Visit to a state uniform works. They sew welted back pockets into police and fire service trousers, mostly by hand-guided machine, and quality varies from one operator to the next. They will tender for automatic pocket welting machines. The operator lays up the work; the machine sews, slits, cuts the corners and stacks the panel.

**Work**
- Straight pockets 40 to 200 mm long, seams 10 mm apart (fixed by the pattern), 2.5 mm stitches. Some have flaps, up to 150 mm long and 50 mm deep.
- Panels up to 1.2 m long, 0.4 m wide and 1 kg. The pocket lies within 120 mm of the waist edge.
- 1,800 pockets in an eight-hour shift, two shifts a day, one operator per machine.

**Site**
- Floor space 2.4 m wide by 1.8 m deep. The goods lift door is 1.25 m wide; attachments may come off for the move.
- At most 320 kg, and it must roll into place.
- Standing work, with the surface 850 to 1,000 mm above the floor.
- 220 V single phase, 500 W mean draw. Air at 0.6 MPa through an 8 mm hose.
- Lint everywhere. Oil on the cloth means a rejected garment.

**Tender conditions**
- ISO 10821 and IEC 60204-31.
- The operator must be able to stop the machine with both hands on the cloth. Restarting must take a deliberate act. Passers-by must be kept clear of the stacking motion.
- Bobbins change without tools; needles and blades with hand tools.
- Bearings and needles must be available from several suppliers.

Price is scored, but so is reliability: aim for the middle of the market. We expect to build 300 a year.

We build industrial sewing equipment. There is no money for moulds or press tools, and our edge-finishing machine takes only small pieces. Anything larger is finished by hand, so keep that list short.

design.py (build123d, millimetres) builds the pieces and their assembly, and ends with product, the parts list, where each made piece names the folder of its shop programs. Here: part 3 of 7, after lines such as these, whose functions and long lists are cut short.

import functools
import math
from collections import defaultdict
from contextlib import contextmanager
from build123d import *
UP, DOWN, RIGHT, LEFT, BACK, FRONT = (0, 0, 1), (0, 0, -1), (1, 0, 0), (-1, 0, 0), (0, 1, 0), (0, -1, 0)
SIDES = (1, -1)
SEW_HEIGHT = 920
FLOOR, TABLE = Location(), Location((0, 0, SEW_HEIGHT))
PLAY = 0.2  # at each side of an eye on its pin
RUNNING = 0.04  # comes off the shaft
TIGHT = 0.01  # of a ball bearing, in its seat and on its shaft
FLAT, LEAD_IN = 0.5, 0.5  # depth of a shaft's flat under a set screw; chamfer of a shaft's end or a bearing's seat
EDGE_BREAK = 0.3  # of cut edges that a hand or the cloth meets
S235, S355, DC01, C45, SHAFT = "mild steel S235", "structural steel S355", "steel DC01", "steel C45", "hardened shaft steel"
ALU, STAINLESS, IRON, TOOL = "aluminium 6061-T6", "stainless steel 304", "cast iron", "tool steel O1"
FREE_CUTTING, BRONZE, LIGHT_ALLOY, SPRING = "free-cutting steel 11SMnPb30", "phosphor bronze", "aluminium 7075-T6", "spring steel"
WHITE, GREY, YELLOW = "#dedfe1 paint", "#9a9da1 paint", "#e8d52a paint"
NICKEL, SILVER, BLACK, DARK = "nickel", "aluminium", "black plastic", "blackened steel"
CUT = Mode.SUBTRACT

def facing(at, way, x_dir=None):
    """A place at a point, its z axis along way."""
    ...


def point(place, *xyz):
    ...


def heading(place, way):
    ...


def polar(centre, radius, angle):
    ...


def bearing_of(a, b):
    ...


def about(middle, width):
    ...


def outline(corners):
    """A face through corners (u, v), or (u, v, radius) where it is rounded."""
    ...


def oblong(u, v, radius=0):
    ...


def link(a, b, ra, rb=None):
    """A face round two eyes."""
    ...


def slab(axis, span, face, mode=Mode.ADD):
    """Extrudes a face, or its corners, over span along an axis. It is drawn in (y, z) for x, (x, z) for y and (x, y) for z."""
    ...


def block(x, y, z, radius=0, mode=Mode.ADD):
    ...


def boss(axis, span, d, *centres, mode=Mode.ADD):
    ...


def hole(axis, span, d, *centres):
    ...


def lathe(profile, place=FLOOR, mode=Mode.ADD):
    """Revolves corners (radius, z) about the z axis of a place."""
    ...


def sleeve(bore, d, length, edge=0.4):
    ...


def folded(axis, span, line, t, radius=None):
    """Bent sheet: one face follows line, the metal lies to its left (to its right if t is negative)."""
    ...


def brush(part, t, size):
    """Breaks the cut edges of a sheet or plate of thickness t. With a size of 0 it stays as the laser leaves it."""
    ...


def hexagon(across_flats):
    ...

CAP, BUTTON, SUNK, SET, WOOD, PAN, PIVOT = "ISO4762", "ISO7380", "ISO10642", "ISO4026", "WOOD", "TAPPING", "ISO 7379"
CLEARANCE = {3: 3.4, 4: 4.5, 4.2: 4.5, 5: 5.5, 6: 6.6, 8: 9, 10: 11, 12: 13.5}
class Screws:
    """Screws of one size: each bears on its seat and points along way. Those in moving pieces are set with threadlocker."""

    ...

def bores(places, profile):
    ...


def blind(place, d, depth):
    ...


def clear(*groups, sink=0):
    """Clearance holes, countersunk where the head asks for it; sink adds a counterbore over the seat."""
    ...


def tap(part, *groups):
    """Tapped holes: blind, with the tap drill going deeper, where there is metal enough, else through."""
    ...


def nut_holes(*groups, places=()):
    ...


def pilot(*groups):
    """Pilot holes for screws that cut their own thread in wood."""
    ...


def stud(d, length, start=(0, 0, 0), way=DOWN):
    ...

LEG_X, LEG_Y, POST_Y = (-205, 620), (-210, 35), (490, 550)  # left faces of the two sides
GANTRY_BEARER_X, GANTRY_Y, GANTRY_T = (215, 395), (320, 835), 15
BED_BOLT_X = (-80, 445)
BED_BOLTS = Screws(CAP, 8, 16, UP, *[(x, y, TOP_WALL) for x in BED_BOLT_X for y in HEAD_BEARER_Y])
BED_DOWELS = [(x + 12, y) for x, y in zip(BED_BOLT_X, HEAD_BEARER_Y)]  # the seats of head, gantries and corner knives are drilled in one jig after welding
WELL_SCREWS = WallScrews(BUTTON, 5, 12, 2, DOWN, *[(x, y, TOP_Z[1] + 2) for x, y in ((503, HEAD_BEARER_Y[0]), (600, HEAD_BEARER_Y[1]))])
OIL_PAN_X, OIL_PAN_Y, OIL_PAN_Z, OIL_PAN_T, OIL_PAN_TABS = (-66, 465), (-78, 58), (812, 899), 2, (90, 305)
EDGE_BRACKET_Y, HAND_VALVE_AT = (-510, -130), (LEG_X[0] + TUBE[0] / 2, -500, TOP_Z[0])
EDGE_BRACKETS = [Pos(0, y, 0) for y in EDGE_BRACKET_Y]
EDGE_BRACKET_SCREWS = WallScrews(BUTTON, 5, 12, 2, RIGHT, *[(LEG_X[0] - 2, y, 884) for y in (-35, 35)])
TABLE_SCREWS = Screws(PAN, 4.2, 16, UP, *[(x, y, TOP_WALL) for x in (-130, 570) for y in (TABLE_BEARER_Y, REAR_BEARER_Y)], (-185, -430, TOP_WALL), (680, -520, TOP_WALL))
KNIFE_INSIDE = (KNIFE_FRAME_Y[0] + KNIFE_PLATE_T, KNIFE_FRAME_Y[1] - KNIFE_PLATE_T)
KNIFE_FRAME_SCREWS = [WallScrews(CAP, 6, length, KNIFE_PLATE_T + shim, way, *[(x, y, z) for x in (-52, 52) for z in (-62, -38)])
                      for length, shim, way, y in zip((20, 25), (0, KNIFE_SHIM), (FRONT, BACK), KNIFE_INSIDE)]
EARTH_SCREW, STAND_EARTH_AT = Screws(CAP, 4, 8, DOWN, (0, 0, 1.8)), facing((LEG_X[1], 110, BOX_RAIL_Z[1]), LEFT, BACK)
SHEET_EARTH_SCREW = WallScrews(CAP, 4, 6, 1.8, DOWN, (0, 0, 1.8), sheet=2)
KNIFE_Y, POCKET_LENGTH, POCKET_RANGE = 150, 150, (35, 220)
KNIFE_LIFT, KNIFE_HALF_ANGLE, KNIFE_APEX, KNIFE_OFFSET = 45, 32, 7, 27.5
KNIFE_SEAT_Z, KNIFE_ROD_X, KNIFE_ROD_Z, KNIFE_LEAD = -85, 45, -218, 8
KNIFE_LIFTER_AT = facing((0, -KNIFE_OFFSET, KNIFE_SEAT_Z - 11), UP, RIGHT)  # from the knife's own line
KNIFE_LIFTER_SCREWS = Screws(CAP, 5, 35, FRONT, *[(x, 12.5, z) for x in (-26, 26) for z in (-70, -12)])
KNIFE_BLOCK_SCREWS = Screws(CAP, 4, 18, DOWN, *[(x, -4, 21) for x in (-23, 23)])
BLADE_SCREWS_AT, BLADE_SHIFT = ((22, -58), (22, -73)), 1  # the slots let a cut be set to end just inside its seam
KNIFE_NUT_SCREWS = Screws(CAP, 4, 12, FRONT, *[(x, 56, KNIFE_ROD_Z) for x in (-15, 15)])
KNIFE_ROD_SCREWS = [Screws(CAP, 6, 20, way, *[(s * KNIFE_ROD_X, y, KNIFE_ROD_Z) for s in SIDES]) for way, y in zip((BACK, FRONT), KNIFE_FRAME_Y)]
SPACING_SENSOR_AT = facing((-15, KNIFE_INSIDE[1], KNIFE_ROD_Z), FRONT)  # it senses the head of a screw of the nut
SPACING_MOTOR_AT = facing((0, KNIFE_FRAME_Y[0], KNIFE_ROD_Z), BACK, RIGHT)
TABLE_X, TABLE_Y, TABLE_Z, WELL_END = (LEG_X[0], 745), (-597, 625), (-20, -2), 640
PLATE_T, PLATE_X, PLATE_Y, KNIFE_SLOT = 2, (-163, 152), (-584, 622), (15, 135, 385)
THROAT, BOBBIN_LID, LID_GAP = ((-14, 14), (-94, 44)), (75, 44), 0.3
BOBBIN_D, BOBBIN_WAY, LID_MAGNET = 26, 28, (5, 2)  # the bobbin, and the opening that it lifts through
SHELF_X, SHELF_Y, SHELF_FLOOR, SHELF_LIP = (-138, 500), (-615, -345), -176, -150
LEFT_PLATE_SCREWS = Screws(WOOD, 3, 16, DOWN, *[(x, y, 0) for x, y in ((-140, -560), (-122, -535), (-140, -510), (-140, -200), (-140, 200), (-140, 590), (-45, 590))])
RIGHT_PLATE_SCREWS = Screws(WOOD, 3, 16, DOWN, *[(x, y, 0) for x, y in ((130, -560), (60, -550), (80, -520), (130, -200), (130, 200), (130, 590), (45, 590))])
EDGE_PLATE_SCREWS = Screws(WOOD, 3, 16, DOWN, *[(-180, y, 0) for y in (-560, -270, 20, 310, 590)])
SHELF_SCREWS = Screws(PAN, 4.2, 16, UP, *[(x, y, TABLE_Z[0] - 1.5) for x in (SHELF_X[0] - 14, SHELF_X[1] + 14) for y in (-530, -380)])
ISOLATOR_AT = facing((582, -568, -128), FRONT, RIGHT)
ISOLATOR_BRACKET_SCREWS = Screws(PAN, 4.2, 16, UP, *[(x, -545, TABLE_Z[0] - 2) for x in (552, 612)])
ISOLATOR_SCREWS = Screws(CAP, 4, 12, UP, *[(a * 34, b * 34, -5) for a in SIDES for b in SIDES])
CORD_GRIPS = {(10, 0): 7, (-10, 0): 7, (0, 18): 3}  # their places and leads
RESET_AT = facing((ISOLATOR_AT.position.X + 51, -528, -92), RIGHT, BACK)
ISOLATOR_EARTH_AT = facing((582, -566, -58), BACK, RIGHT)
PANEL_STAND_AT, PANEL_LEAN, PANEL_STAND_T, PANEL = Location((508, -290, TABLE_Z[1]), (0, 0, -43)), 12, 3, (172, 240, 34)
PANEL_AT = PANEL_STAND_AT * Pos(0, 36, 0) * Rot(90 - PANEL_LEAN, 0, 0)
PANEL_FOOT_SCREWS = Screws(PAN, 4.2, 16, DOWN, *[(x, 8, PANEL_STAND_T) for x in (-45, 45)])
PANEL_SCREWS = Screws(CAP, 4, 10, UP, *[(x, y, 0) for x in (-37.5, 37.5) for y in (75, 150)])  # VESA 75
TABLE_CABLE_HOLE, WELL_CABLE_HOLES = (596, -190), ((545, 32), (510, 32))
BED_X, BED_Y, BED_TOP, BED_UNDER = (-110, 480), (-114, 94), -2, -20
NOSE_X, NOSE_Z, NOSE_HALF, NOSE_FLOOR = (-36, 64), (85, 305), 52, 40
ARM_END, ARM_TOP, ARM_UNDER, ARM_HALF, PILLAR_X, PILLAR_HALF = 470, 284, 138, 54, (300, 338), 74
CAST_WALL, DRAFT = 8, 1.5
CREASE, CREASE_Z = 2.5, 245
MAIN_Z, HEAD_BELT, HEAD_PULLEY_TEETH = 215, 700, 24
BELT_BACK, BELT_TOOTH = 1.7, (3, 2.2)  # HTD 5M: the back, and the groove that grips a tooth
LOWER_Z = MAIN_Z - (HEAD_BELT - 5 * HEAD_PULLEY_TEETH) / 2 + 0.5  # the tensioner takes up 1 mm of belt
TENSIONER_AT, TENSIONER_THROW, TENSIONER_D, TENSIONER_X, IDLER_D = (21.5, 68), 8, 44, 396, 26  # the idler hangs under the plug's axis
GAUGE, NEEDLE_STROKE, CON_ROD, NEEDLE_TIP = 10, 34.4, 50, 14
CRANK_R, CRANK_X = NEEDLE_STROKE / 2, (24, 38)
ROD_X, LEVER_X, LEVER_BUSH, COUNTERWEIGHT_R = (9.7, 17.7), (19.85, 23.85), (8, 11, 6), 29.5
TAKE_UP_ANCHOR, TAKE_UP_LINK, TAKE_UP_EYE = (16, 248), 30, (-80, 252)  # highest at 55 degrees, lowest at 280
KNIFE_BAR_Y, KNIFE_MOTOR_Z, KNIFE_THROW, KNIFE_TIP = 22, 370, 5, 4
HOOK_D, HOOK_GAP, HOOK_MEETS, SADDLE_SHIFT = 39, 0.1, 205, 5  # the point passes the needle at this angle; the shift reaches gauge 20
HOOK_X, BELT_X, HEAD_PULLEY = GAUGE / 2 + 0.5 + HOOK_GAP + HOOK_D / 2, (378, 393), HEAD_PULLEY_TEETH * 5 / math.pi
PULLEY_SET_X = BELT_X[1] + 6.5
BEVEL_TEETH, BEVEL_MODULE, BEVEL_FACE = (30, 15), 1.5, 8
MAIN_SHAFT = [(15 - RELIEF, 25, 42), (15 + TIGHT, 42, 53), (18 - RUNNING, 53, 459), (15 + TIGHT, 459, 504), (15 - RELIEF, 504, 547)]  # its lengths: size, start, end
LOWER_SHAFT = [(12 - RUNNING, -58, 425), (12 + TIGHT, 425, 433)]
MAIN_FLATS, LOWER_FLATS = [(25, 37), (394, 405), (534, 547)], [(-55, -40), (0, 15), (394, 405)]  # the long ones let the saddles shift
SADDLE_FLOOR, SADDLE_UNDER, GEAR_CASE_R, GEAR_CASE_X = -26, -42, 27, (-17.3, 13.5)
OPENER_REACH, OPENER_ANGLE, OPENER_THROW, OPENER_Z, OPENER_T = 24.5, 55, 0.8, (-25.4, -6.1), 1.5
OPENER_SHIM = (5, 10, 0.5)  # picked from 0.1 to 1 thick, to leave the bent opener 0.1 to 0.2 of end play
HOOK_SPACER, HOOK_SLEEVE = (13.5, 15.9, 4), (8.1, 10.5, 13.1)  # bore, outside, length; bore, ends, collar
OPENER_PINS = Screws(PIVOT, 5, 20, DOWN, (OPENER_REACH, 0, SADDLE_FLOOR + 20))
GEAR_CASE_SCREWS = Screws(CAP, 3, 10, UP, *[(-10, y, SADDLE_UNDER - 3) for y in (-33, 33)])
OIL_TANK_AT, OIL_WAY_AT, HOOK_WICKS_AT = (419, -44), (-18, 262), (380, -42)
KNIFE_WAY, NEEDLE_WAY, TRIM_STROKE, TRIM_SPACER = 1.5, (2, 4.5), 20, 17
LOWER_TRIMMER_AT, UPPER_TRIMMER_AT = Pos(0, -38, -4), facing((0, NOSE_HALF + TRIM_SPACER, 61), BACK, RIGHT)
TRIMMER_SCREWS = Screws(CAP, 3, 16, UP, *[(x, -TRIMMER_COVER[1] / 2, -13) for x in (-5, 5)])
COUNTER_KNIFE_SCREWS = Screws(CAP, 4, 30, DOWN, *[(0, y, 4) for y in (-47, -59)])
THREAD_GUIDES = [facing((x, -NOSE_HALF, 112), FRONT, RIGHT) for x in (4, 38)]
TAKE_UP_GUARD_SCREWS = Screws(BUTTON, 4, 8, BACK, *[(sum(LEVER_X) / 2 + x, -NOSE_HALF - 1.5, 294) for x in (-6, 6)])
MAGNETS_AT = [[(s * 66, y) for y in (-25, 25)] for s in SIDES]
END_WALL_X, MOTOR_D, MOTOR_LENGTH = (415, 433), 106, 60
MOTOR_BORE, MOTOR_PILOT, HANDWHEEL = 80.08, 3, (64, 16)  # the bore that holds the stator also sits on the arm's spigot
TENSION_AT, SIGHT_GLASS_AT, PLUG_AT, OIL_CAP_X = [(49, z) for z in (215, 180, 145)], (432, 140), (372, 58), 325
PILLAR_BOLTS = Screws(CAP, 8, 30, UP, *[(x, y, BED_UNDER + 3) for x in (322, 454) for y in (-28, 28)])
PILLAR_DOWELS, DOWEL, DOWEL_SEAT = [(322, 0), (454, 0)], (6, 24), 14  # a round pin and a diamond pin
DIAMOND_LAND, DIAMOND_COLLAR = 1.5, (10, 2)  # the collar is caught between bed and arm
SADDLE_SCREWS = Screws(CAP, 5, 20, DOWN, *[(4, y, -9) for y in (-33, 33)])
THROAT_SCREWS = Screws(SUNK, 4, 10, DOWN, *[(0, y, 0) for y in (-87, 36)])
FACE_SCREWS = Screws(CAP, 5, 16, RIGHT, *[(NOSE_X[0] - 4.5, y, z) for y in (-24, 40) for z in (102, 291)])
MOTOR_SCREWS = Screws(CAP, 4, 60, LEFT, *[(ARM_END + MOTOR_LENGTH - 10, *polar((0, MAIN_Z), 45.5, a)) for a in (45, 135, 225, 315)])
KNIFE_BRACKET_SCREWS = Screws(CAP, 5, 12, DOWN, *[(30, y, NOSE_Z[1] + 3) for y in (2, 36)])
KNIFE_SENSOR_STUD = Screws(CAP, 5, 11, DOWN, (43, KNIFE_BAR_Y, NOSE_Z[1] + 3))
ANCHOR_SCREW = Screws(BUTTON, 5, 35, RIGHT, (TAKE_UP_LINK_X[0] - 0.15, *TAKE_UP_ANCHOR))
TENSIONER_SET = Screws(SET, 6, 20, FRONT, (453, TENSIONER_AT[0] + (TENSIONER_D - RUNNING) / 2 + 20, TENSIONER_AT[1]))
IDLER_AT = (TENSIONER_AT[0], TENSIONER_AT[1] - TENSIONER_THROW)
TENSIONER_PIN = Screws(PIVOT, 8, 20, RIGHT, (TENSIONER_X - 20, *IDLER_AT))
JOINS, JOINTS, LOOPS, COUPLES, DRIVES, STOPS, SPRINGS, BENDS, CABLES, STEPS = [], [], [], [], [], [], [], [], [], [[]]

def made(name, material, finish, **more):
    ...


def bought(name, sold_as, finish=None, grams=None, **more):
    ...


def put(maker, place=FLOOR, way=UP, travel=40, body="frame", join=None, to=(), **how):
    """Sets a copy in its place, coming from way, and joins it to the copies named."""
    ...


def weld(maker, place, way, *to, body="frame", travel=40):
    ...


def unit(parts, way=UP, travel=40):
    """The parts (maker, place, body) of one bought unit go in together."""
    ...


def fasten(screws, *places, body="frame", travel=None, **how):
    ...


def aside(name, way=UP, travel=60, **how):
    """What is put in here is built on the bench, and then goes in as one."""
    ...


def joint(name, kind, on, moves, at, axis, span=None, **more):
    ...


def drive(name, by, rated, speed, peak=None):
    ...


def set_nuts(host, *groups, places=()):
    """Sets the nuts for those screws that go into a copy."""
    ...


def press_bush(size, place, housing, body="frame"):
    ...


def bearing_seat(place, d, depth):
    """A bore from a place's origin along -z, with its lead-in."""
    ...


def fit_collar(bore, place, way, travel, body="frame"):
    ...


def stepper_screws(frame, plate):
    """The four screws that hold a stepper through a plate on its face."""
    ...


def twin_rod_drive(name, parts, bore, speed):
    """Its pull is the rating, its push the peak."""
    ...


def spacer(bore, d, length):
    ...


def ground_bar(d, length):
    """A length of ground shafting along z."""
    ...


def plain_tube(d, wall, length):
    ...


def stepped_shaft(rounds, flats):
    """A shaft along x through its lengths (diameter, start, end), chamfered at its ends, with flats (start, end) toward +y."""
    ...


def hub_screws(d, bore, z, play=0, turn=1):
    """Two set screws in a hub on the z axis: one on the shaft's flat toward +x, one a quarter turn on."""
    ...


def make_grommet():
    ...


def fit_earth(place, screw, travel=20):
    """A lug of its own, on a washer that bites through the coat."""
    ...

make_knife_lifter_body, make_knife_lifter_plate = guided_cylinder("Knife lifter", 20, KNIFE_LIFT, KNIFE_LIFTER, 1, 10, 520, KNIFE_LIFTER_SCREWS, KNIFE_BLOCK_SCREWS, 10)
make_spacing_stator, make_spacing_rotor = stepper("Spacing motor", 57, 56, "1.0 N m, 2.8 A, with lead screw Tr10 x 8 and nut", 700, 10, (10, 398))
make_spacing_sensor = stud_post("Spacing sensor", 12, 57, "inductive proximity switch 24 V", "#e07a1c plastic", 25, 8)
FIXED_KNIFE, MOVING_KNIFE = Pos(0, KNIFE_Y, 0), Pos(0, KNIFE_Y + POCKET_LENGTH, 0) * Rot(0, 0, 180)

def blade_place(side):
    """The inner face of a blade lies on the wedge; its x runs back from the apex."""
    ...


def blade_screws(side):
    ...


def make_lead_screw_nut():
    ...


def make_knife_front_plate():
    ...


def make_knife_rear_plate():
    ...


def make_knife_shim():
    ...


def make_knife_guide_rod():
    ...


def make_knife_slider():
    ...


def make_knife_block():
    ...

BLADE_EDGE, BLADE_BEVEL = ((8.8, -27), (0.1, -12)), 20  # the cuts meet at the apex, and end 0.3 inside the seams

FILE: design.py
@made("Corner blade", TOOL, "steel")
def make_corner_blade():
    (heel_x, heel_z), (tip_x, tip_z) = BLADE_EDGE
    with BuildPart() as p:
        slab("y", (0, 1), [(tip_x, -80), (28, -80, 2), (28, -52, 2), (heel_x, -52, 2), *BLADE_EDGE])
        for x, z in BLADE_SCREWS_AT:
            slab("y", (0, 1), link((x - BLADE_SHIFT, z), (x + BLADE_SHIFT, z), CLEARANCE[3] / 2), CUT)
        along = Plane(origin=(heel_x, 0, heel_z), x_dir=BACK, z_dir=(tip_x - heel_x, 0, tip_z - heel_z))
        inward = 2 / math.tan(math.radians(BLADE_BEVEL)) * (1 if along.y_dir.Z < 0 else -1)
        extrude(along.offset(-8) * outline([(0, 0), (2, 0), (2, inward)]), 32, dir=along.z_dir, mode=CUT)
    return p.part


@made("Left corner blade", TOOL, "steel")
def make_left_corner_blade():
    with BuildPart() as p:
        add(mirror(make_corner_blade(), about=Plane.XZ, mode=Mode.PRIVATE))
    return p.part


def corner_knife(name, place, body, way):
    lifter = place * KNIFE_LIFTER_AT
    with aside(name, way):
        parts = unit([(make_knife_lifter_body, lifter, body), (make_knife_lifter_plate, lifter, name)])
        put(make_knife_block, place, body=name)
        fasten(KNIFE_BLOCK_SCREWS, lifter, body=name)
        for side, blade in zip(SIDES, (make_corner_blade, make_left_corner_blade)):
            put(blade, place * blade_place(side), heading(place * blade_place(side), (0, side, 0)), 10, name)
            fasten(blade_screws(side), place, body=name)
    fasten(KNIFE_LIFTER_SCREWS, lifter, body=body)
    joint(name, "slide", body, name, lifter.position, UP, (0, KNIFE_LIFT))
    twin_rod_drive(name, parts, 20, 300)

def build_corner_knives():
    slider_at = TABLE * Pos(0, KNIFE_Y + POCKET_LENGTH, 0)
    with aside("corner knife unit", DOWN, 70):
        put(make_knife_front_plate, TABLE)
        motor = unit([(make_spacing_stator, TABLE * SPACING_MOTOR_AT, "frame"), (make_spacing_rotor, TABLE * SPACING_MOTOR_AT, "lead screw")], FRONT, 400)
        fasten(stepper_screws(57, 10), TABLE * SPACING_MOTOR_AT)
        corner_knife("front corner knife", TABLE * FIXED_KNIFE, "frame", BACK)
        for side in SIDES:
            put(make_knife_guide_rod, TABLE * Pos((side - 1) * KNIFE_ROD_X, 0, 0), BACK)
        fasten(KNIFE_ROD_SCREWS[0], TABLE)
        stops = [fit_collar(12, TABLE * facing((KNIFE_ROD_X, KNIFE_Y + POCKET_RANGE[0] + 21, KNIFE_ROD_Z), BACK, DOWN), BACK, 300)]
        with aside("knife slider", BACK, 200):
            slider = put(make_knife_slider, slider_at, body="knife slider")
            bushes = [press_bush((12, 16, 30), slider_at * facing((side * KNIFE_ROD_X, 31, KNIFE_ROD_Z), BACK), slider, "knife slider") for side in SIDES]
            lead_nut = put(make_lead_screw_nut, slider_at, BACK, 20, "knife slider")
            fasten(KNIFE_NUT_SCREWS, slider_at, body="knife slider")
            corner_knife("rear corner knife", TABLE * MOVING_KNIFE, "knife slider", FRONT)
        stops.append(fit_collar(12, TABLE * facing((KNIFE_ROD_X, KNIFE_Y + POCKET_RANGE[1] + 61, KNIFE_ROD_Z), BACK, DOWN), BACK, 70))
        press_bush((10.1, 14, 10), TABLE * facing((0, KNIFE_INSIDE[1], KNIFE_ROD_Z), BACK), put(make_knife_rear_plate, TABLE, BACK))
        fasten(KNIFE_ROD_SCREWS[1], TABLE)
        put(make_spacing_sensor, TABLE * SPACING_SENSOR_AT, FRONT, 10)
    fasten(KNIFE_FRAME_SCREWS[0], TABLE)
    put(make_knife_shim, TABLE, DOWN, 65)
    fasten(KNIFE_FRAME_SCREWS[1], TABLE)
    ends = [end - POCKET_LENGTH for end in POCKET_RANGE]
    joint("knife spacing", "slide", "frame", "knife slider", point(slider_at, 0, 46, KNIFE_ROD_Z), BACK, ends)
    STOPS.extend({"joint": "knife spacing", "at": end, "between": [bushes[0], stop]} for end, stop in zip(ends, stops))
    joint("lead screw", "hinge", "frame", "lead screw", point(TABLE * SPACING_MOTOR_AT, 0, 0, 0), BACK)
    COUPLES.append({"follows": "lead screw", "drive": "knife spacing", "ratio": -360 / KNIFE_LEAD, "between": [motor[1], lead_nut], "unit": True})
    drive("knife spacing", motor, 150, 100, 300)  # running and holding torque, at 40 % in the screw


# ---------------------------------------------------------------- table


@made("Table", "plywood", "#dcdcdd paint")
def make_table():
    (x0, x1), (y0, y1) = TABLE_X, TABLE_Y
    with BuildPart() as p:
        slab("z", TABLE_Z, [(x0, y0, 5), (170, y0, 500), (310, y0 + 28, 500), (490, y0 + 28, 900), (x1, y0, 20), (x1, y1, 20), (x0, y1, 5)])
        block((BED_X[0] - 2, WELL_END), (BED_Y[0] - 2, BED_Y[1] + 2), TABLE_Z, 13, CUT)
        block(about(0, 64), (116, 404), TABLE_Z, 10, CUT)  # the corner knives rise here
        block((184, 426), about(GANTRY_Y[0], 22), TABLE_Z, 7, CUT)
        for x in (-85, 92):  # finger notches under the sewing plates
            block(about(x, 38), (y0 - 10, y0 + 30), (-10, 0), 7, CUT)
        hole("z", TABLE_Z, 20, TABLE_CABLE_HOLE)
        pilot(TABLE_SCREWS.at(TABLE.inverse()), LEFT_PLATE_SCREWS, RIGHT_PLATE_SCREWS, EDGE_PLATE_SCREWS, SHELF_SCREWS, ISOLATOR_BRACKET_SCREWS, PANEL_FOOT_SCREWS.at(PANEL_STAND_AT))
    return p.part


def sewing_plate(side, outer, screws):
    with BuildPart() as p:
        slab("z", (-PLATE_T, 0), [(side * 0.3, PLATE_Y[0]), (outer, PLATE_Y[0], 12), (outer, PLATE_Y[1], 5), (side * 0.3, PLATE_Y[1])])
        block(*[(low - LID_GAP, high + LID_GAP) for low, high in THROAT], (-PLATE_T, 0), 6, CUT)
        block(*[about(0, 2 * (half + LID_GAP)) for half in BOBBIN_LID], (-PLATE_T, 0), 6, CUT)
        block(about(0, KNIFE_SLOT[0]), KNIFE_SLOT[1:], (-PLATE_T, 0), 3, CUT)
        clear(screws)
    return p.part


@made("Left sewing plate", STAINLESS, "stainless steel")
def make_left_sewing_plate():
    return sewing_plate(-1, PLATE_X[0], LEFT_PLATE_SCREWS)


@made("Right sewing plate", STAINLESS, "stainless steel")
def make_right_sewing_plate():
    return sewing_plate(1, PLATE_X[1], RIGHT_PLATE_SCREWS)


@made("Bobbin lid", "stainless steel 430", "stainless steel")
def make_bobbin_lid():
    (x, y), z = BOBBIN_LID, (-PLATE_T, 0)
    with BuildPart() as p:
        slab("z", z, [(THROAT[0][1] + LID_GAP, -y, 1), (x, -y, 6), (x, y, 6), (THROAT[0][1] + LID_GAP, y, 1)])
        boss("z", z, BOBBIN_WAY - 2 * LID_GAP, (HOOK_X, 0))  # fills the throat plate's scallop
        slab("z", z, link((x - 1, -6), (x - 1, 6), 6), CUT)  # for a finger tip
    return p.part


@bought("Lid magnet", "MAGNET {}x{}".format(*LID_MAGNET))
def make_lid_magnet():
    return ground_bar(*LID_MAGNET)


@made("Edge plate", STAINLESS, "chrome")
def make_edge_plate():
    x = PLATE_X[0] - 1
    with BuildPart() as p:
        slab("z", (-PLATE_T, 0), [(x, TABLE_Y[0]), (x, PLATE_Y[1]), (-243, PLATE_Y[1], 5), (-243, 60, 30), (-293, -78, 30), (-293, TABLE_Y[0], 75)])
        clear(EDGE_PLATE_SCREWS)
    return p.part


@made("Edge bracket", STAINLESS, "stainless steel")
def make_edge_bracket():
    x, top = LEG_X[0], SEW_HEIGHT - PLATE_T
    with BuildPart() as p:
        folded("y", about(0, 100), [(x, 872), (x, top), (x - 62, top)], 2)
        clear(EDGE_BRACKET_SCREWS)
    return p.part


@made("Well cover", DC01, "#b9c0d0 paint")
def make_well_cover():
    z = (TABLE_Z[0], TABLE_Z[0] + 2)
    with BuildPart() as p:
        block((BED_X[1] + 2, WELL_END - 2), BED_Y, z, 12)
        hole("z", z, 20, *WELL_CABLE_HOLES)
        clear(WELL_SCREWS.at(TABLE.inverse()))
    return p.part


@made("Shelf", DC01, WHITE)
def make_shelf(edge=EDGE_BREAK):
    (x0, x1), (y0, y1), low, top = SHELF_X, SHELF_Y, SHELF_FLOOR, TABLE_Z[0]
    with BuildPart() as p:
        folded("y", (y0 + 4, y1 - 4), [(x0 - 25, top - 1.5), (x0, top - 1.5), (x0, low), (x1, low), (x1, top - 1.5), (x1 + 25, top - 1.5)], 1.5)
        folded("x", (x0 + 4, x1 - 4), [(y0, SHELF_LIP), (y0, low), (y1, low), (y1, top - 2)], 1.5)
        for x in ((x0 - 30, x0 + 2), (x1 - 2, x1 + 30)):
            slab("x", x, [(y0, SHELF_LIP - 4), (y0 + 55, -100), (y0 + 55, 0), (y0, 0)], CUT)
        slab("x", (x1 - 2, x1), link((-530, -75), (-460, -75), 3), CUT)
        brush(p, 1.5, edge)
        clear(SHELF_SCREWS)
    return p.part


@bought("Shelf trim", "clip-on edge trim, U 6 x 9, with steel spring clip core, for 1.5 mm sheet", "black rubber", 30, material="rubber EPDM")
def make_shelf_trim():
    x, y = (SHELF_X[0] + 5, SHELF_X[1] - 5), SHELF_Y[0] + 0.75
    with BuildPart() as p:
        slab("x", x, oblong(about(y, 6), (SHELF_LIP - 7, SHELF_LIP + 2), 1.5))
        block(x, about(y, 1.4), (SHELF_LIP - 8, SHELF_LIP), mode=CUT)
    return p.part


@made("Isolator bracket", DC01, WHITE)
def make_isolator_bracket():
    at = ISOLATOR_AT.position
    with BuildPart() as p:
        folded("x", about(at.X, 92), [(at.Y + 38, TABLE_Z[0]), (at.Y, TABLE_Z[0]), (at.Y, at.Z - 52)], 2)
        folded("z", (at.Z - 52, TABLE_Z[0] - 5), [(at.X + s * 51, at.Y + y) for s, y in ((-1, 64), (-1, 0), (1, 0), (1, 64))], 2)
        slab("y", (at.Y, at.Y + 2), oblong(about(at.X, 54), about(at.Z, 54), 3), CUT)
        clear(ISOLATOR_BRACKET_SCREWS, ISOLATOR_SCREWS.at(ISOLATOR_AT))
        nut_holes(SHEET_EARTH_SCREW, places=[ISOLATOR_EARTH_AT])
        bores([RESET_AT], [(8.1, 0), (8.1, -3)])
    return p.part


ISOLATOR = "rotary main switch and emergency off, 2 poles, 250 V 25 A, lockable"


@bought("Isolator", ISOLATOR, "#f0c419 plastic", 190, threads=ISOLATOR_SCREWS.threads(5))
def make_isolator():
    with BuildPart() as p:
        block(about(0, 86), about(0, 86), (0, 12), 6)
        block(about(0, 52), about(0, 52), (-62, 0), 3)
        hole("z", (0, 12), 10.1)
        tap(p, ISOLATOR_SCREWS)
    return p.part


@bought("Isolator handle", ISOLATOR, "#c5262c plastic", 45)
def make_isolator_handle():
    with BuildPart() as p:
        lathe([(0, 0.2), (5, 0.2), (5, 12.2), (36, 12.2), (35, 28, 2), (30, 28), (29, 20), (0, 20)])
        block(about(0, 15), about(0, 66), (20, 44), 4)
    return p.part


@bought("Isolator enclosure", "insulating rear enclosure for a main switch, IP54, with three cord grips", "dark grey plastic", 85, material="PA6")
def make_isolator_enclosure():
    """It comes off only with a key"""
    with BuildPart() as p:
        block(about(0, 80), about(0, 80), (-5, -2), 6)
        block(about(0, 59), about(0, 59), (-84, -5), 6)
        block(about(0, 54), about(0, 54), (-81, -2), 3.5, CUT)
        for at, d in CORD_GRIPS.items():
            boss("z", (-100, -84), d + 9, at)
            hole("z", (-100, -81), d, at)
        clear(ISOLATOR_SCREWS)
    return p.part


@bought("Reset button", "push button 16 mm, snap-in, 1 make contact, 24 V 1 A", "#2456c4 plastic", 12, material="PA6")
def make_reset_button():
    with BuildPart() as p:
        lathe([(0, -22), (8, -22), (8, -4), (8.5, -2), (8, -2), (8, 0), (10, 0), (10, 4), (7, 4), (7, 6), (0, 6)])
    return p.part


@made("Panel stand", DC01, WHITE)
def make_panel_stand():
    back, top = point(PANEL_STAND_AT.inverse() * PANEL_AT, 0, 0, 0), point(PANEL_STAND_AT.inverse() * PANEL_AT, 0, 170, 0)
    with BuildPart() as p:
        folded("x", about(0, 120), [(-12, 0), (back.Y, back.Z), (top.Y, top.Z)], PANEL_STAND_T)
        clear(PANEL_FOOT_SCREWS, PANEL_SCREWS.at(PANEL_STAND_AT.inverse() * PANEL_AT))
    return p.part


TOUCH_PANEL, SCREEN = "colour touch panel, 8 inch, 24 V 6 W, RS-232", (about(2, 108), (44, 224))


@bought("Touch panel", TOUCH_PANEL, "#e9e9ec plastic", 750, threads=PANEL_SCREWS.threads(PANEL_STAND_T))
def make_touch_panel():
    wide, high, deep = PANEL
    with BuildPart() as p:
        block(about(0, wide), (10, 10 + high), (PANEL_STAND_T, 2 + deep), 5)
        chamfer(p.faces().sort_by(Axis.Z)[-1].edges(), 3)
        block(about(2, 128), (32, 236), (deep + 1, deep + 2), 2, CUT)
        block(*SCREEN, (deep - 2, deep + 2), mode=CUT)
        hole("z", (deep, deep + 2), 4, (-72, 222), (-72, 202))  # lamps
        tap(p, PANEL_SCREWS)
    return p.part


@bought("Touch screen", TOUCH_PANEL, "#0a93d5 plastic", 90)
def make_touch_screen():
    with BuildPart() as p:
        block(*SCREEN, (PANEL[2] - 2, PANEL[2]))
    return p.part


@bought("Hand valve", "2/2 push valve that blows lint off the hooks, M6 stud", "chrome", 70, threads=stud(6, 12))
def make_hand_valve():
    with BuildPart() as p:
        lathe([(0, -12), (3, -12), (3, 0), (19, 0), (19, 5), (15, 5), (15, 22), (9, 24), (9, 40), (5, 40), (5, 54), (0, 54)])
    return p.part


def build_table():
    put(make_table, TABLE)
    fasten(TABLE_SCREWS, travel=80)
    with aside("shelf", DOWN):
        put(make_shelf_trim, TABLE, UP, 15, join="clamp", to=[put(make_shelf, TABLE)])
    fasten(SHELF_SCREWS, TABLE, travel=200)
    with aside("isolator bracket", DOWN):
        bracket = put(make_isolator_bracket, TABLE)
        set_nuts(bracket, SHEET_EARTH_SCREW, places=[TABLE * ISOLATOR_EARTH_AT])
    fasten(ISOLATOR_BRACKET_SCREWS, TABLE, travel=180)
    fit_earth(TABLE * ISOLATOR_EARTH_AT, SHEET_EARTH_SCREW)
    unit([(maker, TABLE * ISOLATOR_AT, "frame") for maker in (make_isolator, make_isolator_handle)], FRONT, 70)
    put(make_isolator_enclosure, TABLE * ISOLATOR_AT, BACK, 120)
    fasten(ISOLATOR_SCREWS, TABLE * ISOLATOR_AT, travel=120)
    put(make_reset_button, TABLE * RESET_AT, RIGHT, 25, join="snap", to=[bracket])
    put(make_hand_valve, facing(HAND_VALVE_AT, DOWN), DOWN)
    cover = put(make_well_cover, TABLE)
    fasten(WELL_SCREWS)
    for x, y in WELL_CABLE_HOLES:
        put(make_grommet, TABLE * Pos(x, y, TABLE_Z[0] + 2), UP, 15, join="snap", to=[cover])
    put(make_panel_stand, TABLE * PANEL_STAND_AT)
    fasten(PANEL_FOOT_SCREWS, TABLE * PANEL_STAND_AT)
    JOINS.append([*unit([(maker, TABLE * PANEL_AT, "frame") for maker in (make_touch_panel, make_touch_screen)], heading(PANEL_AT, UP)), "glue"])
    fasten(PANEL_SCREWS, TABLE * PANEL_AT)


def lay_sewing_plates(magnets):
    for maker, screws, way in ((make_left_sewing_plate, LEFT_PLATE_SCREWS, LEFT), (make_right_sewing_plate, RIGHT_PLATE_SCREWS, RIGHT)):
        put(maker, TABLE, path=[(0, 0, 3), Vector(way) * 30, (0, -1250, 0)])
        fasten(screws, TABLE)
    for turn, pair in zip((0, 180), magnets):
        put(make_bobbin_lid, TABLE * Rot(0, 0, turn), UP, 8, join="magnet", to=pair)
    with aside("edge plate"):
        plate = put(make_edge_plate, TABLE)
        for place in EDGE_BRACKETS:
            weld(make_edge_bracket, place, DOWN, plate)  # spot welds
    fasten(EDGE_PLATE_SCREWS, TABLE)
    fasten(EDGE_BRACKET_SCREWS, *EDGE_BRACKETS)


# ---------------------------------------------------------------- sewing head


def pillow(corners, half, edge):
    """A cast body on a side outline (x, z), drafted both ways from the parting at y = 0, with rounded edges."""
    with BuildPart() as p:
        extrude(Plane.XZ * outline(corners), half, dir=FRONT, taper=DRAFT)
        fillet(p.faces().sort_by(Axis.Y)[0].edges(), edge)
        mirror(about=Plane.XZ)
    return p.part


@functools.cache
def arm_skin():
    """The outside of the arm, running on past its machined faces."""
    x0, x1, z0 = NOSE_X[0] - 30, ARM_END + 40, BED_TOP - 50
    with BuildPart() as p:
        add(pillow([(x0, NOSE_Z[0] - 4, 14), (NOSE_X[1], NOSE_Z[0] - 4, 14), (NOSE_X[1], NOSE_Z[1] + 4, 14), (x0, NOSE_Z[1] + 4, 14)], NOSE_HALF, 9))
        add(pillow([(20, ARM_UNDER - 14, 28), (150, ARM_UNDER, 300), (PILLAR_X[0], ARM_UNDER + 4, 30), (PILLAR_X[0], z0, 28), (420, z0, 28), (420, ARM_TOP - 2, 28), (20, ARM_TOP - 2, 28)], ARM_HALF - 4, 22))
        add(pillow([(PILLAR_X[1], z0, 20), (x1, z0, 20), (x1, ARM_TOP, 20), (110, ARM_TOP, 20), (110, 238, 20), (PILLAR_X[1], 238, 42)], PILLAR_HALF, 15))
        for s in SIDES:  # a crease carries the band's edge on along the pillar
            slab("x", (PILLAR_X[0], x1), [(s * (PILLAR_HALF + 1), CREASE_Z - 14), (s * (PILLAR_HALF - CREASE), CREASE_Z, 4), (s * (PILLAR_HALF + 1), CREASE_Z + 4)], CUT)
    return p.part


@functools.cache
def arm_core():
    """The sand core: the rooms in nose, arm and pillar, with its prints."""
    w = CAST_WALL
    with BuildPart() as p:
        add(pillow([(NOSE_X[0] - 45, 125, 8), (NOSE_FLOOR + 1, 125, 8), (NOSE_FLOOR + 1, 278, 8), (NOSE_X[0] - 45, 278, 8)], NOSE_HALF - 7, 4))
        add(pillow([(58, ARM_UNDER + 12, 20), (PILLAR_X[0] + w + 2, ARM_UNDER + 14, 34), (PILLAR_X[0] + w + 2, 36, 20), (400, 36, 20), (400, ARM_TOP - w - 4, 20), (58, ARM_TOP - w - 4, 20)], ARM_HALF - 4 - w, 15))
        add(pillow([(PILLAR_X[1] + w, BED_TOP - 45, 12), (436, BED_TOP - 45, 12), (436, ARM_TOP - w, 12), (130, ARM_TOP - w, 12), (130, 238 + w, 12), (PILLAR_X[1] + w, 238 + w, 48)], PILLAR_HALF - w, 8))
        boss("x", (30, 70), 24, (0, MAIN_Z))
    return p.part


def take_up_slot():
    """It is cast in, and widens outward."""
    with BuildPart() as p:
        extrude(Plane.XZ.offset(60) * link(*[(sum(LEVER_X) / 2, z) for z in (172, 270)], 5), 22, dir=BACK, taper=2)
    return p.part


def motor_seat():
    """The ring that is milled out round the motor's spigot."""
    centre = Plane(origin=(0, MAIN_Z))
    return Face(Wire.make_circle(MOTOR_D / 2 + 0.5, centre), [Wire.make_circle((MOTOR_BORE - RUNNING) / 2, centre)])


@made("Head arm", IRON, WHITE)
def make_head_arm():
    shaft = (0, MAIN_Z)
    with BuildPart() as p:
        add(arm_skin())
        block((NOSE_X[0], ARM_END), (-90, 90), (BED_TOP, NOSE_Z[1]), mode=Mode.INTERSECT)
        block((NOSE_X[0], NOSE_X[1] + 1), (-90, 90), (0, NOSE_Z[0]), mode=CUT)
        add(arm_core(), mode=CUT)
        hole("x", (30, 70), 29, shaft)
        hole("x", (30, NOSE_FLOOR + 2), 42, shaft)  # spot face
        bearing_seat(facing((NOSE_FLOOR + 2, *shaft), LEFT), 35 - TIGHT, 11)
        hole("x", (430, ARM_END), 29, shaft)
        bearing_seat(facing((ARM_END, *shaft), RIGHT), 35 - TIGHT, 11)
        slab("x", (ARM_END - MOTOR_PILOT, ARM_END), motor_seat(), CUT)
        hole("x", (425, ARM_END), TENSIONER_D, TENSIONER_AT)
        hole("x", (30, 70), 4.5, OIL_WAY_AT)  # for the wick to the needle drive
        hole("y", (60, 80), 7, (PULLEY_SET_X, MAIN_Z))  # for the key of the pulley's set screws
        hole("z", NOSE_Z, 12, (0, 0), (0, KNIFE_BAR_Y))  # bushes of the two bars
        for x, y in PILLAR_DOWELS:
            blind(facing((x, y, BED_TOP), DOWN), 6, 14)
        hole("z", (BED_TOP, BED_TOP + DIAMOND_COLLAR[1] + PLAY), DIAMOND_COLLAR[0] + 1, PILLAR_DOWELS[1])
        add(take_up_slot(), mode=CUT)
        hole("y", (-80, -60), 10, SIGHT_GLASS_AT)  # M10
        hole("y", (35, 60), 7, (31, MAIN_Z))  # for the key of the crank's set screw
        hole("y", (-80, -60), 20.5, PLUG_AT)
        hole("z", (ARM_TOP - 16, ARM_TOP + 1), 24.5, (OIL_CAP_X, 0))
        hole("x", (30, NOSE_FLOOR + 1), 12.5, TAKE_UP_ANCHOR)  # spot face
        tap(p, PILLAR_BOLTS, FACE_SCREWS, MOTOR_SCREWS, KNIFE_BRACKET_SCREWS, KNIFE_SENSOR_STUD, ANCHOR_SCREW, TAKE_UP_GUARD_SCREWS, TENSIONER_SET, COUNTER_KNIFE_SCREWS.at(UPPER_TRIMMER_AT),
            Screws(CAP, 6, 9, BACK, *[(x, -NOSE_HALF, z) for x, z in TENSION_AT]), Screws(CAP, 4, 6, DOWN, (0, 0, 0)).at(*THREAD_GUIDES))
    return p.part


BED_PADS = [(about(x, 40), y) for x in BED_BOLT_X for y in ((BED_Y[0] + 2, -82), (62, BED_Y[1] - 2))] + [((-48, 58), (-40, 40))]
BED_WINDOWS = {"hooks": ((-59, 59), (-26, 26)), "belt": ((366, 406), (-28, 28)), "trimmer": ((-9.5, 9.5), (-81, -16))}
WINDOW_FLOOR, SLOT_FLOOR = -23.5, SADDLE_SCREWS.places[0].position.Z
LID_RECESSES = [oblong(about(s * 70, 16), about(0, 28), 5) for s in SIDES]  # a finger tip gets under each lid


def saddle_slots(width):
    return [link((s * HOOK_X + x, y), (s * (HOOK_X + SADDLE_SHIFT) + x, y), width / 2) for s in SIDES for x, y, _ in (seat.position for seat in SADDLE_SCREWS.places)]


def bed_blank(stock=0):
    """The bed as it is cast, with stock on the faces that are machined."""
    with BuildPart() as p:
        extrude(Plane.XY.offset(BED_TOP + stock) * oblong(BED_X, BED_Y, 12), 16 + stock, dir=DOWN, taper=DRAFT)
        for x, y in BED_PADS:
            extrude(Plane.XY.offset(BED_UNDER + 3) * oblong(x, y, 8), 3 + stock, dir=DOWN, taper=DRAFT)
        for y in ((-72, -59), (44, 57)):  # ribs
            extrude(Plane.XY.offset(BED_UNDER + 3) * oblong((OIL_PAN_X[0] + 8, END_WALL_X[1] - 2), y, 5), 52, dir=DOWN, taper=DRAFT)
        extrude(Plane.XY.offset(BED_UNDER + 3) * oblong((END_WALL_X[0] - 2, END_WALL_X[1] + 3), (-70, 55), 6), 80, dir=DOWN, taper=DRAFT)
    return p.part


@made("Head bed", IRON, WHITE)
def make_head_bed():
    with BuildPart() as p:
        add(bed_blank())
        for x, y in BED_WINDOWS.values():
            block(x, y, (WINDOW_FLOOR, 0), 8, CUT)
        block(*[(low - 0.2, high + 0.2) for low, high in THROAT], (-4, 0), 6, CUT)  # seat of the throat plate
        for width, floor in ((10, SLOT_FLOOR), (6, WINDOW_FLOOR)):
            for slot in saddle_slots(width):
                slab("z", (floor, 0), slot, CUT)
        for recess in LID_RECESSES:
            slab("z", (BED_TOP - 5, 0), recess, CUT)
        hole("z", (BED_TOP - LID_MAGNET[1] - 0.1, 0), LID_MAGNET[0] + 0.1, *MAGNETS_AT[0], *MAGNETS_AT[1])
        hole("x", (400, 440), 23, (0, LOWER_Z))
        hole("x", (END_WALL_X[1], 440), 35, (0, LOWER_Z))  # spot face
        bearing_seat(facing((END_WALL_X[1], 0, LOWER_Z), RIGHT), 28 - TIGHT, 8)
        for x, y in BED_DOWELS:
            blind(facing((x, y, BED_UNDER), DOWN), 6, 13)
        hole("z", (-40, 0), 5.5, HOOK_WICKS_AT)
        hole("z", (BED_UNDER, 0), 6, *PILLAR_DOWELS)
        clear(PILLAR_BOLTS, sink=12)
        tap(p, THROAT_SCREWS, BED_BOLTS.at(TABLE.inverse()), Screws(CAP, 5, 8, DOWN, (*OIL_TANK_AT, BED_TOP)))
    return p.part


@bought("Dowel", "ISO2338 6x24")
def make_dowel():
    return ground_bar(*DOWEL)


@bought("Diamond pin", "hardened and ground diamond locating pin 6 x 24 with a collar 10 x 2, press-in shank m6, 14 long", "steel", 5, material="steel")
def make_diamond_pin():
    """Its two lands stand across the line to the round pin, so that it only keeps the arm from turning"""
    (d, length), shank, r, land = DOWEL, (DOWEL[0] + TIGHT) / 2, (DOWEL[0] - RUNNING) / 2, DIAMOND_LAND / 2
    collar, top = DIAMOND_COLLAR[0] / 2, DOWEL_SEAT + DIAMOND_COLLAR[1]
    with BuildPart() as p:
        lathe([(0, 0), (shank - LEAD_IN, 0), (shank, LEAD_IN), (shank, DOWEL_SEAT), (collar, DOWEL_SEAT), (collar, top), (r, top), (r, length - 1), (r - LEAD_IN, length), (0, length)])
        for s in SIDES:
            slab("z", (top, length), [(s * land, -r), (s * d, -r), (s * d, r), (s * land, r), (s * 3 * land, 0)], CUT)
    return p.part


def throat_slots():
    """Ends and width of each. The knife runs in the middle of its slot, and slits the cloth that the clamps hold taut.

    The needles' slots are long in the feed's direction, as the clamps only slow down while the needles are in the cloth.
    """
    wide, long = NEEDLE_WAY
    return [((0, 6), (0, 19), KNIFE_WAY), *[(*[(s * GAUGE / 2, y) for y in about(0, long - wide)], wide) for s in SIDES]]


def finger_notches():
    """They keep the bobbin cases from turning, with room for the thread to pass."""
    return [link((s * 8.8, 0), (s * 13, 0), 2) for s in SIDES]


@made("Throat plate", TOOL, DARK)
def make_throat_plate():
    with BuildPart() as p:
        block(*THROAT, (-4, 0), 6)
        hole("z", (-4, 0), BOBBIN_WAY, *[(s * HOOK_X, 0) for s in SIDES])  # the bobbins lift out past these scallops
        for a, b, wide in throat_slots():
            slab("z", (-4, 0), link(a, b, wide / 2), CUT)
        for notch in finger_notches():
            slab("z", (-4, -2.5), notch, CUT)
        clear(THROAT_SCREWS)
        tap(p, TRIMMER_SCREWS.at(LOWER_TRIMMER_AT))
    return p.part


def opener_place(side):
    """From a hook's axis; its x runs to the opener's pivot."""
    return Rot(0, 0, OPENER_ANGLE + 90 - 90 * side)


@made("Hook saddle", IRON, DARK)
def make_hook_saddle():
    """It slides along the lower shaft on its bush, to set the gap between hook and needle."""
    x, lug = (-19, 24), (GEAR_CASE_X[1], 24)
    with BuildPart() as p:
        block(x, about(0, 78), (SADDLE_UNDER, BED_UNDER))
        block(x, about(0, 52), (SADDLE_FLOOR, BED_UNDER), mode=CUT)
        block(lug, about(0, 2 * GEAR_CASE_R), (LOWER_Z - GEAR_CASE_R, SADDLE_UNDER))
        block((x[0], GEAR_CASE_X[0] + 1.9), about(0, 28), (LOWER_Z + 14.5, SADDLE_UNDER))  # shuts the gear case over the wheel's hub
        hole("z", (SADDLE_UNDER, SADDLE_FLOOR), 13)
        bearing_seat(Pos(0, 0, SADDLE_FLOOR), 16 - TIGHT, 14)
        bearing_seat(facing((lug[1], 0, LOWER_Z), RIGHT), 16, 11)
        tap(p, SADDLE_SCREWS, GEAR_CASE_SCREWS, OPENER_PINS.at(*map(opener_place, SIDES)))
    return p.part


@made("Gear case", "PA12", BLACK)
def make_gear_case():
    """It is packed with grease, and drops off for timing the hook"""
    (x0, x1), r, top = GEAR_CASE_X, GEAR_CASE_R, SADDLE_UNDER

    def trough(radius):
        return [(-radius, top), (-radius, LOWER_Z - radius, radius), (radius, LOWER_Z - radius, radius), (radius, top)]

    with BuildPart() as p:
        slab("x", (x0, x1 - PLAY), trough(r))
        block((x0, -3), about(0, 77), (top - 3, top), 2)
        slab("x", (x0 + 2, x1), trough(r - 2), CUT)
        slab("x", (x0, x0 + 2), trough(14.4), CUT)
        clear(GEAR_CASE_SCREWS)
    return p.part


HOOK, HOOK_POINT = "large rotary hook, upright axis, 8 mm shaft, with opener eccentric, wick oiling, bobbin case and bobbin", -13  # the point's angle from +x
HOOK_TURN, OPENER_CAM, OPENER_TOOTH = 180 - HOOK_POINT - 2 * HOOK_MEETS, 12, (65, 73)  # the right hook as drawn; the tooth's angles from the pivot
OPENER_CAM_AT = polar((0, 0), OPENER_THROW, HOOK_TURN - OPENER_ANGLE)


@bought("Hook", HOOK, "chrome", 55)
def make_hook():
    r, shaft = HOOK_D / 2, 4.003  # k5
    with BuildPart() as p:
        lathe([(0, -58), (shaft, -58), (shaft, SADDLE_FLOOR), (5, SADDLE_FLOOR), (5, -22), (r - 3, -22), (r, -18), (r, -8), (r - 2, -8), (r - 2, -19), (1.5, -19), (1.5, -6), (0, -6)])
        boss("z", (SADDLE_FLOOR + 0.3, -22), OPENER_CAM, (OPENER_THROW, 0))
        slab("z", (-14, -7), [(r + 1, -2), (r - 3, -10), (r - 3, 3), (r + 1, 9)], CUT)  # gap before the point
    return p.part


def sector(radii, angles):
    """A face between two radii and two angles about the origin."""
    arcs = [[polar((0, 0), r, a) for a in (angles[0], sum(angles) / 2, angles[1])] for r in radii]
    return Face(Wire([*(Edge.make_three_point_arc(*arc) for arc in arcs), *(Edge.make_line(arcs[0][k], arcs[1][k]) for k in (0, 2))]))

@bought("Bobbin case", HOOK, "steel", 14)
def make_bobbin_case():
    r, room, lug = HOOK_D / 2 - 2.2, BOBBIN_D / 2 + 0.3, OPENER_ANGLE + OPENER_TOOTH[0] - 180.3
    with BuildPart() as p:
        lathe([(1.53, -18.95), (r, -18.95), (r, -6), (room, -6), (room, -15.5), (2.95, -15.5), (2.95, -6), (1.53, -6)])
        block((14.5, r - 0.1), about(0, 3), (-6, -2.8))  # finger
        slab("z", (-7.6, -6), sector((r - 1, 20.5), (lug - 10, lug)))  # the opener presses on this lug
    return p.part


@bought("Bobbin", HOOK, SILVER, 4)
def make_bobbin():
    r = BOBBIN_D / 2
    with BuildPart() as p:
        lathe([(3, -15.5), (r, -15.5), (r, -14.7), (4, -14.7), (4, -7.3), (r, -7.3), (r, -6.5), (3, -6.5)])
    return p.part


@made("Case opener", BRONZE, "bronze")
def make_case_opener():
    """Rocked by the hook's eccentric, its tooth turns the bobbin case off its notch while the loop passes"""
    pivot, (low, high), t, (first, last) = (OPENER_REACH, 0), OPENER_Z, OPENER_T, OPENER_TOOTH
    toward = bearing_of(pivot, OPENER_CAM_AT)
    mouth, root = polar(OPENER_CAM_AT, 4, toward), polar(OPENER_CAM_AT, -1.2, toward)
    with BuildPart() as p:
        folded("x", about(pivot[0], 10), [(0, low), (-13.5, low), (-13.5, high), (0, high)], -t, 2 * t)
        slab("z", (low, low + t), link(pivot, OPENER_CAM_AT, 5, 8.6))
        slab("z", (low, low + t), link(root, polar(mouth, 8, toward), OPENER_CAM / 2 + 0.1), CUT)
        boss("z", (high - t, high), 10, pivot)
        slab("z", (high - t, high), sector((22.3, 25.3), (0, last)))
        slab("z", (high - t, high), sector((19.1, 23), (first, last)))
        clear(OPENER_PINS)
    return p.part


@bought("Opener shim", "shim ring DIN 988, {} x {} x {}".format(*OPENER_SHIM), "steel", 0.2, material="steel")
def make_opener_shim():
    bore, d, t = OPENER_SHIM
    return plain_tube(d, (d - bore) / 2, t)


@made("Hook bearing spacer", FREE_CUTTING, DARK)
def make_hook_bearing_spacer():
    return spacer(*HOOK_SPACER)


@made("Hook bearing sleeve", FREE_CUTTING, DARK)
def make_hook_bearing_sleeve():
    """It backs the upper inner ring while the hook is pressed in, so that the balls bear none of that. Its collar centres it in the spacer"""
    (bore, end, collar), length = (d / 2 for d in HOOK_SLEEVE), HOOK_SPACER[2]
    with BuildPart() as p:
        lathe([(bore, 0), (end, 0), (collar, LEAD_IN), (collar, length - LEAD_IN), (end, length), (bore, length)])
    return p.part


def bevel_gear(teeth, mate, bore, hub, length, nose, *screws):
    """A straight bevel gear, its apex at the origin and its hub toward +z; a tooth's gap lies on +x."""
    m, cone = BEVEL_MODULE, math.atan2(teeth, mate)
    far = m * teeth / 2 / math.sin(cone)
    near, pitch = far - BEVEL_FACE, m * teeth / 2 / math.cos(cone)
    base, pressure = pitch * math.cos(math.radians(20)), math.tan(math.radians(20)) - math.radians(20)

    def on_cone(distance, height):
        k = distance / far
        return k * (far * math.sin(cone) + height * math.cos(cone)), k * (far * math.cos(cone) - height * math.sin(cone))

    def flank(height):
        roll = math.acos(min(1, base / (pitch + height)))
        return ((math.pi * m / 2 + 0.12) / 2 / pitch - pressure + math.tan(roll) - roll) / math.cos(cone)

    heights = [-1.25 * m, -0.5 * m, 0, 0.5 * m, 1.15 * m]
    rim = [(h, -flank(h)) for h in heights[::-1]] + [(h, flank(h)) for h in heights]
    slope = [(on_cone(far, h)[0] / on_cone(far, h)[1], math.degrees(a)) for h, a in rim]
    levels = on_cone(near - 1, 1.2 * m)[1], on_cone(far + 1, -1.3 * m)[1]
    gap = Solid.make_loft([Wire.make_polygon([(*polar((0, 0), z * s, a), z) for s, a in slope]) for z in levels], ruled=True)
    toe, back = on_cone(near, -1.6 * m), on_cone(far, -2 * m)
    with BuildPart() as p:
        lathe([(bore / 2, toe[1]), *([toe] if toe[0] > bore / 2 + 0.2 else []), on_cone(near, m), on_cone(far, m), back, (hub / 2, back[1] + 1), (hub / 2, length - nose),
               (bore / 2 + 1.2, length - nose), (bore / 2 + 1.2, length), (bore / 2, length)])
        add([gap.rotate(Axis.Z, 360 * k / teeth) for k in range(teeth)], mode=CUT)
        tap(p, *screws)
    return p.part


WHEEL_SETS = hub_screws(5, 12, 20, RUNNING)
PINION_SETS = Screws(SET, 4, 5, BACK, (0, -9, 28)), *[Screws(SET, 4, 5, (*polar((0, 0), -1, a), 0), (*polar((0, 0), 9, a), 28)) for a in (30, 150)]  # the hook is timed here


def threads_of(groups):
    return [thread for screws in groups for thread in screws.threads()]


@bought("Bevel wheel", "bevel gear, module 1.5, 30 teeth, bore 12, hardened", "steel", 95, threads=threads_of(WHEEL_SETS))
def make_bevel_wheel():
    return bevel_gear(*BEVEL_TEETH, 12, 28, 25, 0.5, *WHEEL_SETS)


@bought("Bevel pinion", "bevel gear, module 1.5, 15 teeth, bore 8, hardened", "steel", 32, threads=threads_of(PINION_SETS))
def make_bevel_pinion():
    return bevel_gear(*BEVEL_TEETH[::-1], 8, 18, SADDLE_UNDER + 2 - LOWER_Z, 2.5, *PINION_SETS)


def toothed_pulley(name, pitch_d, width, bore, hub, play=0):
    """A flanged steel HTD 5M pulley on z = 0, and the set screws in its hub."""
    r, top = pitch_d / 2 - 0.6, width + 4
    screws, grams = hub_screws(5, bore, top + 4.5, play, -1), round(0.0062 * ((4 * r ** 2 - bore ** 2) * top + (hub ** 2 - bore ** 2) * 9))

    @bought(name, f"steel toothed pulley HTD 5M, {round(pitch_d * math.pi / 5)} teeth, {width} wide, bore {bore}", "steel", grams, threads=threads_of(screws))
    def make_pulley():
        with BuildPart() as p:
            lathe([(bore / 2, 0), (r + 3, 0), (r + 3, 1.5), (r, 1.5), (r, top - 1.5), (r + 3, top - 1.5), (r + 3, top), (hub / 2, top), (hub / 2, top + 9), (bore / 2, top + 9)])
            tap(p, *screws)
        return p.part
    return make_pulley, screws


def belt_line(wheels, offset):
    """A face within a belt that runs anticlockwise over wheels (centre, pitch radius); the radius is negative where its back lies on one."""
    runs = []
    for (a, ra), (b, rb) in zip(wheels, wheels[1:] + wheels[:1]):
        side = bearing_of(a, b) - math.degrees(math.acos((ra - rb) / math.dist(a, b)))
        runs.append((polar(a, ra + offset, side), polar(b, rb + offset, side), side))
    edges = [Edge.make_line(start, end) for start, end, _ in runs]
    for (centre, r), (_, start, came), (end, _, goes) in zip(wheels, runs[-1:] + runs, runs):
        wrap = (goes - came) % 360 - 360 * (r < 0)
        edges.append(Edge.make_three_point_arc(start, polar(centre, r + offset, came + wrap / 2), end))
    return Face(Wire(edges))


def belt(x, *wheels):
    """Belts and pulleys are drawn without their teeth"""
    with BuildPart() as p:
        slab("x", x, belt_line(wheels, BELT_BACK - 0.6))
        slab("x", x, belt_line(wheels, -0.6), CUT)
    return p.part


make_upper_pulley, UPPER_PULLEY_SETS = toothed_pulley("Upper pulley", HEAD_PULLEY, 15, 18, 30, RUNNING)
make_lower_pulley, LOWER_PULLEY_SETS = toothed_pulley("Lower pulley", HEAD_PULLEY, 15, 12, 26, RUNNING)


@bought("Head belt", f"toothed belt HTD {HEAD_BELT}-5M-15", "black rubber", 40, material="rubber CR")
def make_head_belt():
    return belt(BELT_X, ((0, MAIN_Z), HEAD_PULLEY / 2), ((0, LOWER_Z), HEAD_PULLEY / 2), (IDLER_AT, 0.6 - BELT_BACK - IDLER_D / 2))


@made("Belt tensioner", ALU, SILVER)
def make_belt_tensioner():
    """A plug that carries the idler off centre: it is turned with a pin spanner, and locked by a set screw"""
    r, end, axis = (TENSIONER_D - RUNNING) / 2, ARM_END + 5, facing((0, *TENSIONER_AT), RIGHT)
    with BuildPart() as p:
        lathe([(0, TENSIONER_X), (r - 1, TENSIONER_X), (r, TENSIONER_X + 1), (r, ARM_END), (r + 3, ARM_END), (r + 3, end - 1), (r + 2, end), (0, end)], axis)
        for s in SIDES:
            blind(facing((end, TENSIONER_AT[0] + s * 15, TENSIONER_AT[1]), RIGHT), 5.2, 6)
        tap(p, TENSIONER_PIN)
    return p.part


@bought("Belt idler", f"smooth belt idler {IDLER_D} x 19, with sealed ball bearings, bore 8", "steel", 55)
def make_belt_idler():
    r = IDLER_D / 2
    with BuildPart() as p:
        lathe([(4, 0.2), (6, 0.2), (6, 0.5), (r, 0.5), (r, 19.5), (6, 19.5), (6, 19.8), (4, 19.8)])
    return p.part


@made("Main shaft", C45, "steel")
def make_main_shaft():
    return stepped_shaft(MAIN_SHAFT, MAIN_FLATS)


@made("Lower shaft", C45, "steel")
def make_lower_shaft():
    return stepped_shaft(LOWER_SHAFT, LOWER_FLATS)


SERVO = "frameless AC servo motor 80 x 36, 220 V 550 W, 1.8 N m, 3000 rpm"
ENCODER = "ring encoder, 1440 lines with index, bore 15, 5 V"
ENCODER_SET = Screws(SET, 4, 8, LEFT, (15.5, 0, 4))


@bought("Servo stator", SERVO, "copper", 950)
def make_servo_stator():
    return spacer(47, 80, 36)


@bought("Servo rotor", SERVO, "steel", 380)
def make_servo_rotor():
    with BuildPart() as p:
        lathe([(7.5, 0), (10.5, 0), (10.5, 6), (23, 6), (23, 34), (7.5, 34)])
    return p.part


@bought("Encoder head", ENCODER, BLACK, 25)
def make_encoder_head():
    return spacer(33, 50, 8)


@bought("Encoder ring", ENCODER, "steel", 15, threads=ENCODER_SET.threads())
def make_encoder_ring():
    with BuildPart() as p:
        sleeve(15.03, 32, 8)
        tap(p, ENCODER_SET)
    return p.part


MOTOR_AT = facing((ARM_END, 0, MAIN_Z), RIGHT, BACK)
MOTOR_LEAD_AT, ENCODER_LEAD_AT = facing((0, -MOTOR_D / 2, 41), FRONT), facing((MOTOR_D / 2, 0, 46), RIGHT)  # under and behind the housing
HANDWHEEL_AT, HANDWHEEL_SET = MOTOR_AT * Pos(0, 0, MOTOR_LENGTH + 1), Screws(SET, 6, 20, LEFT, (7.5 - FLAT + 20, 0, 9))
MOTOR_EARTH_AT = facing((0, -42, MOTOR_LENGTH), UP, FRONT)


def cable_gland(name, d):
    @bought(name, f"cable gland M10 x 1.5, drawn up on a {d} mm lead", BLACK, 4, material="PA6", threads=stud(10, 7))
    def make_gland():
        with BuildPart() as p:
            lathe([(0, -7), (5, -7), (5, 0), (6, 0), (6, 13, 2.5), (0, 13)])
            slab("z", (0, 3), hexagon(13))
            hole("z", (-7, 13), d)
        return p.part
    return make_gland


make_motor_gland, make_encoder_gland = cable_gland("Motor gland", 6), cable_gland("Encoder gland", 4)


@made("Motor housing", ALU, WHITE)
def make_motor_housing():
    r, stator, encoder = MOTOR_D / 2, MOTOR_BORE / 2, 25.08  # both are bonded in
    with BuildPart() as p:
        lathe([(stator, LEAD_IN - MOTOR_PILOT), (stator + LEAD_IN, -MOTOR_PILOT), (r, -MOTOR_PILOT), (r, MOTOR_LENGTH, 6), (8, MOTOR_LENGTH), (8, 53), (encoder, 53), (encoder, 45), (38, 45), (38, 38), (stator, 38)])
        clear(MOTOR_SCREWS.at(MOTOR_AT.inverse()), sink=12)
        for place, depth in ((MOTOR_LEAD_AT, 18), (ENCODER_LEAD_AT, 30)):
            bores([place], [(5, 0), (5, -depth)])  # M10
        tap(p, EARTH_SCREW.at(MOTOR_EARTH_AT))
    return p.part


@made("Handwheel", ALU, WHITE)
def make_handwheel():
    """Smooth and unbroken, so that it catches nothing."""
    r, wide = HANDWHEEL[0] / 2, HANDWHEEL[1]
    with BuildPart() as p:
        lathe([(7.5, 0), (r - 1, 0), (r, 1), (r, wide, 3), (7.5, wide)])
        tap(p, HANDWHEEL_SET)
    return p.part


CRANK_AT = facing((CRANK_X[0], 0, MAIN_Z), RIGHT, UP)
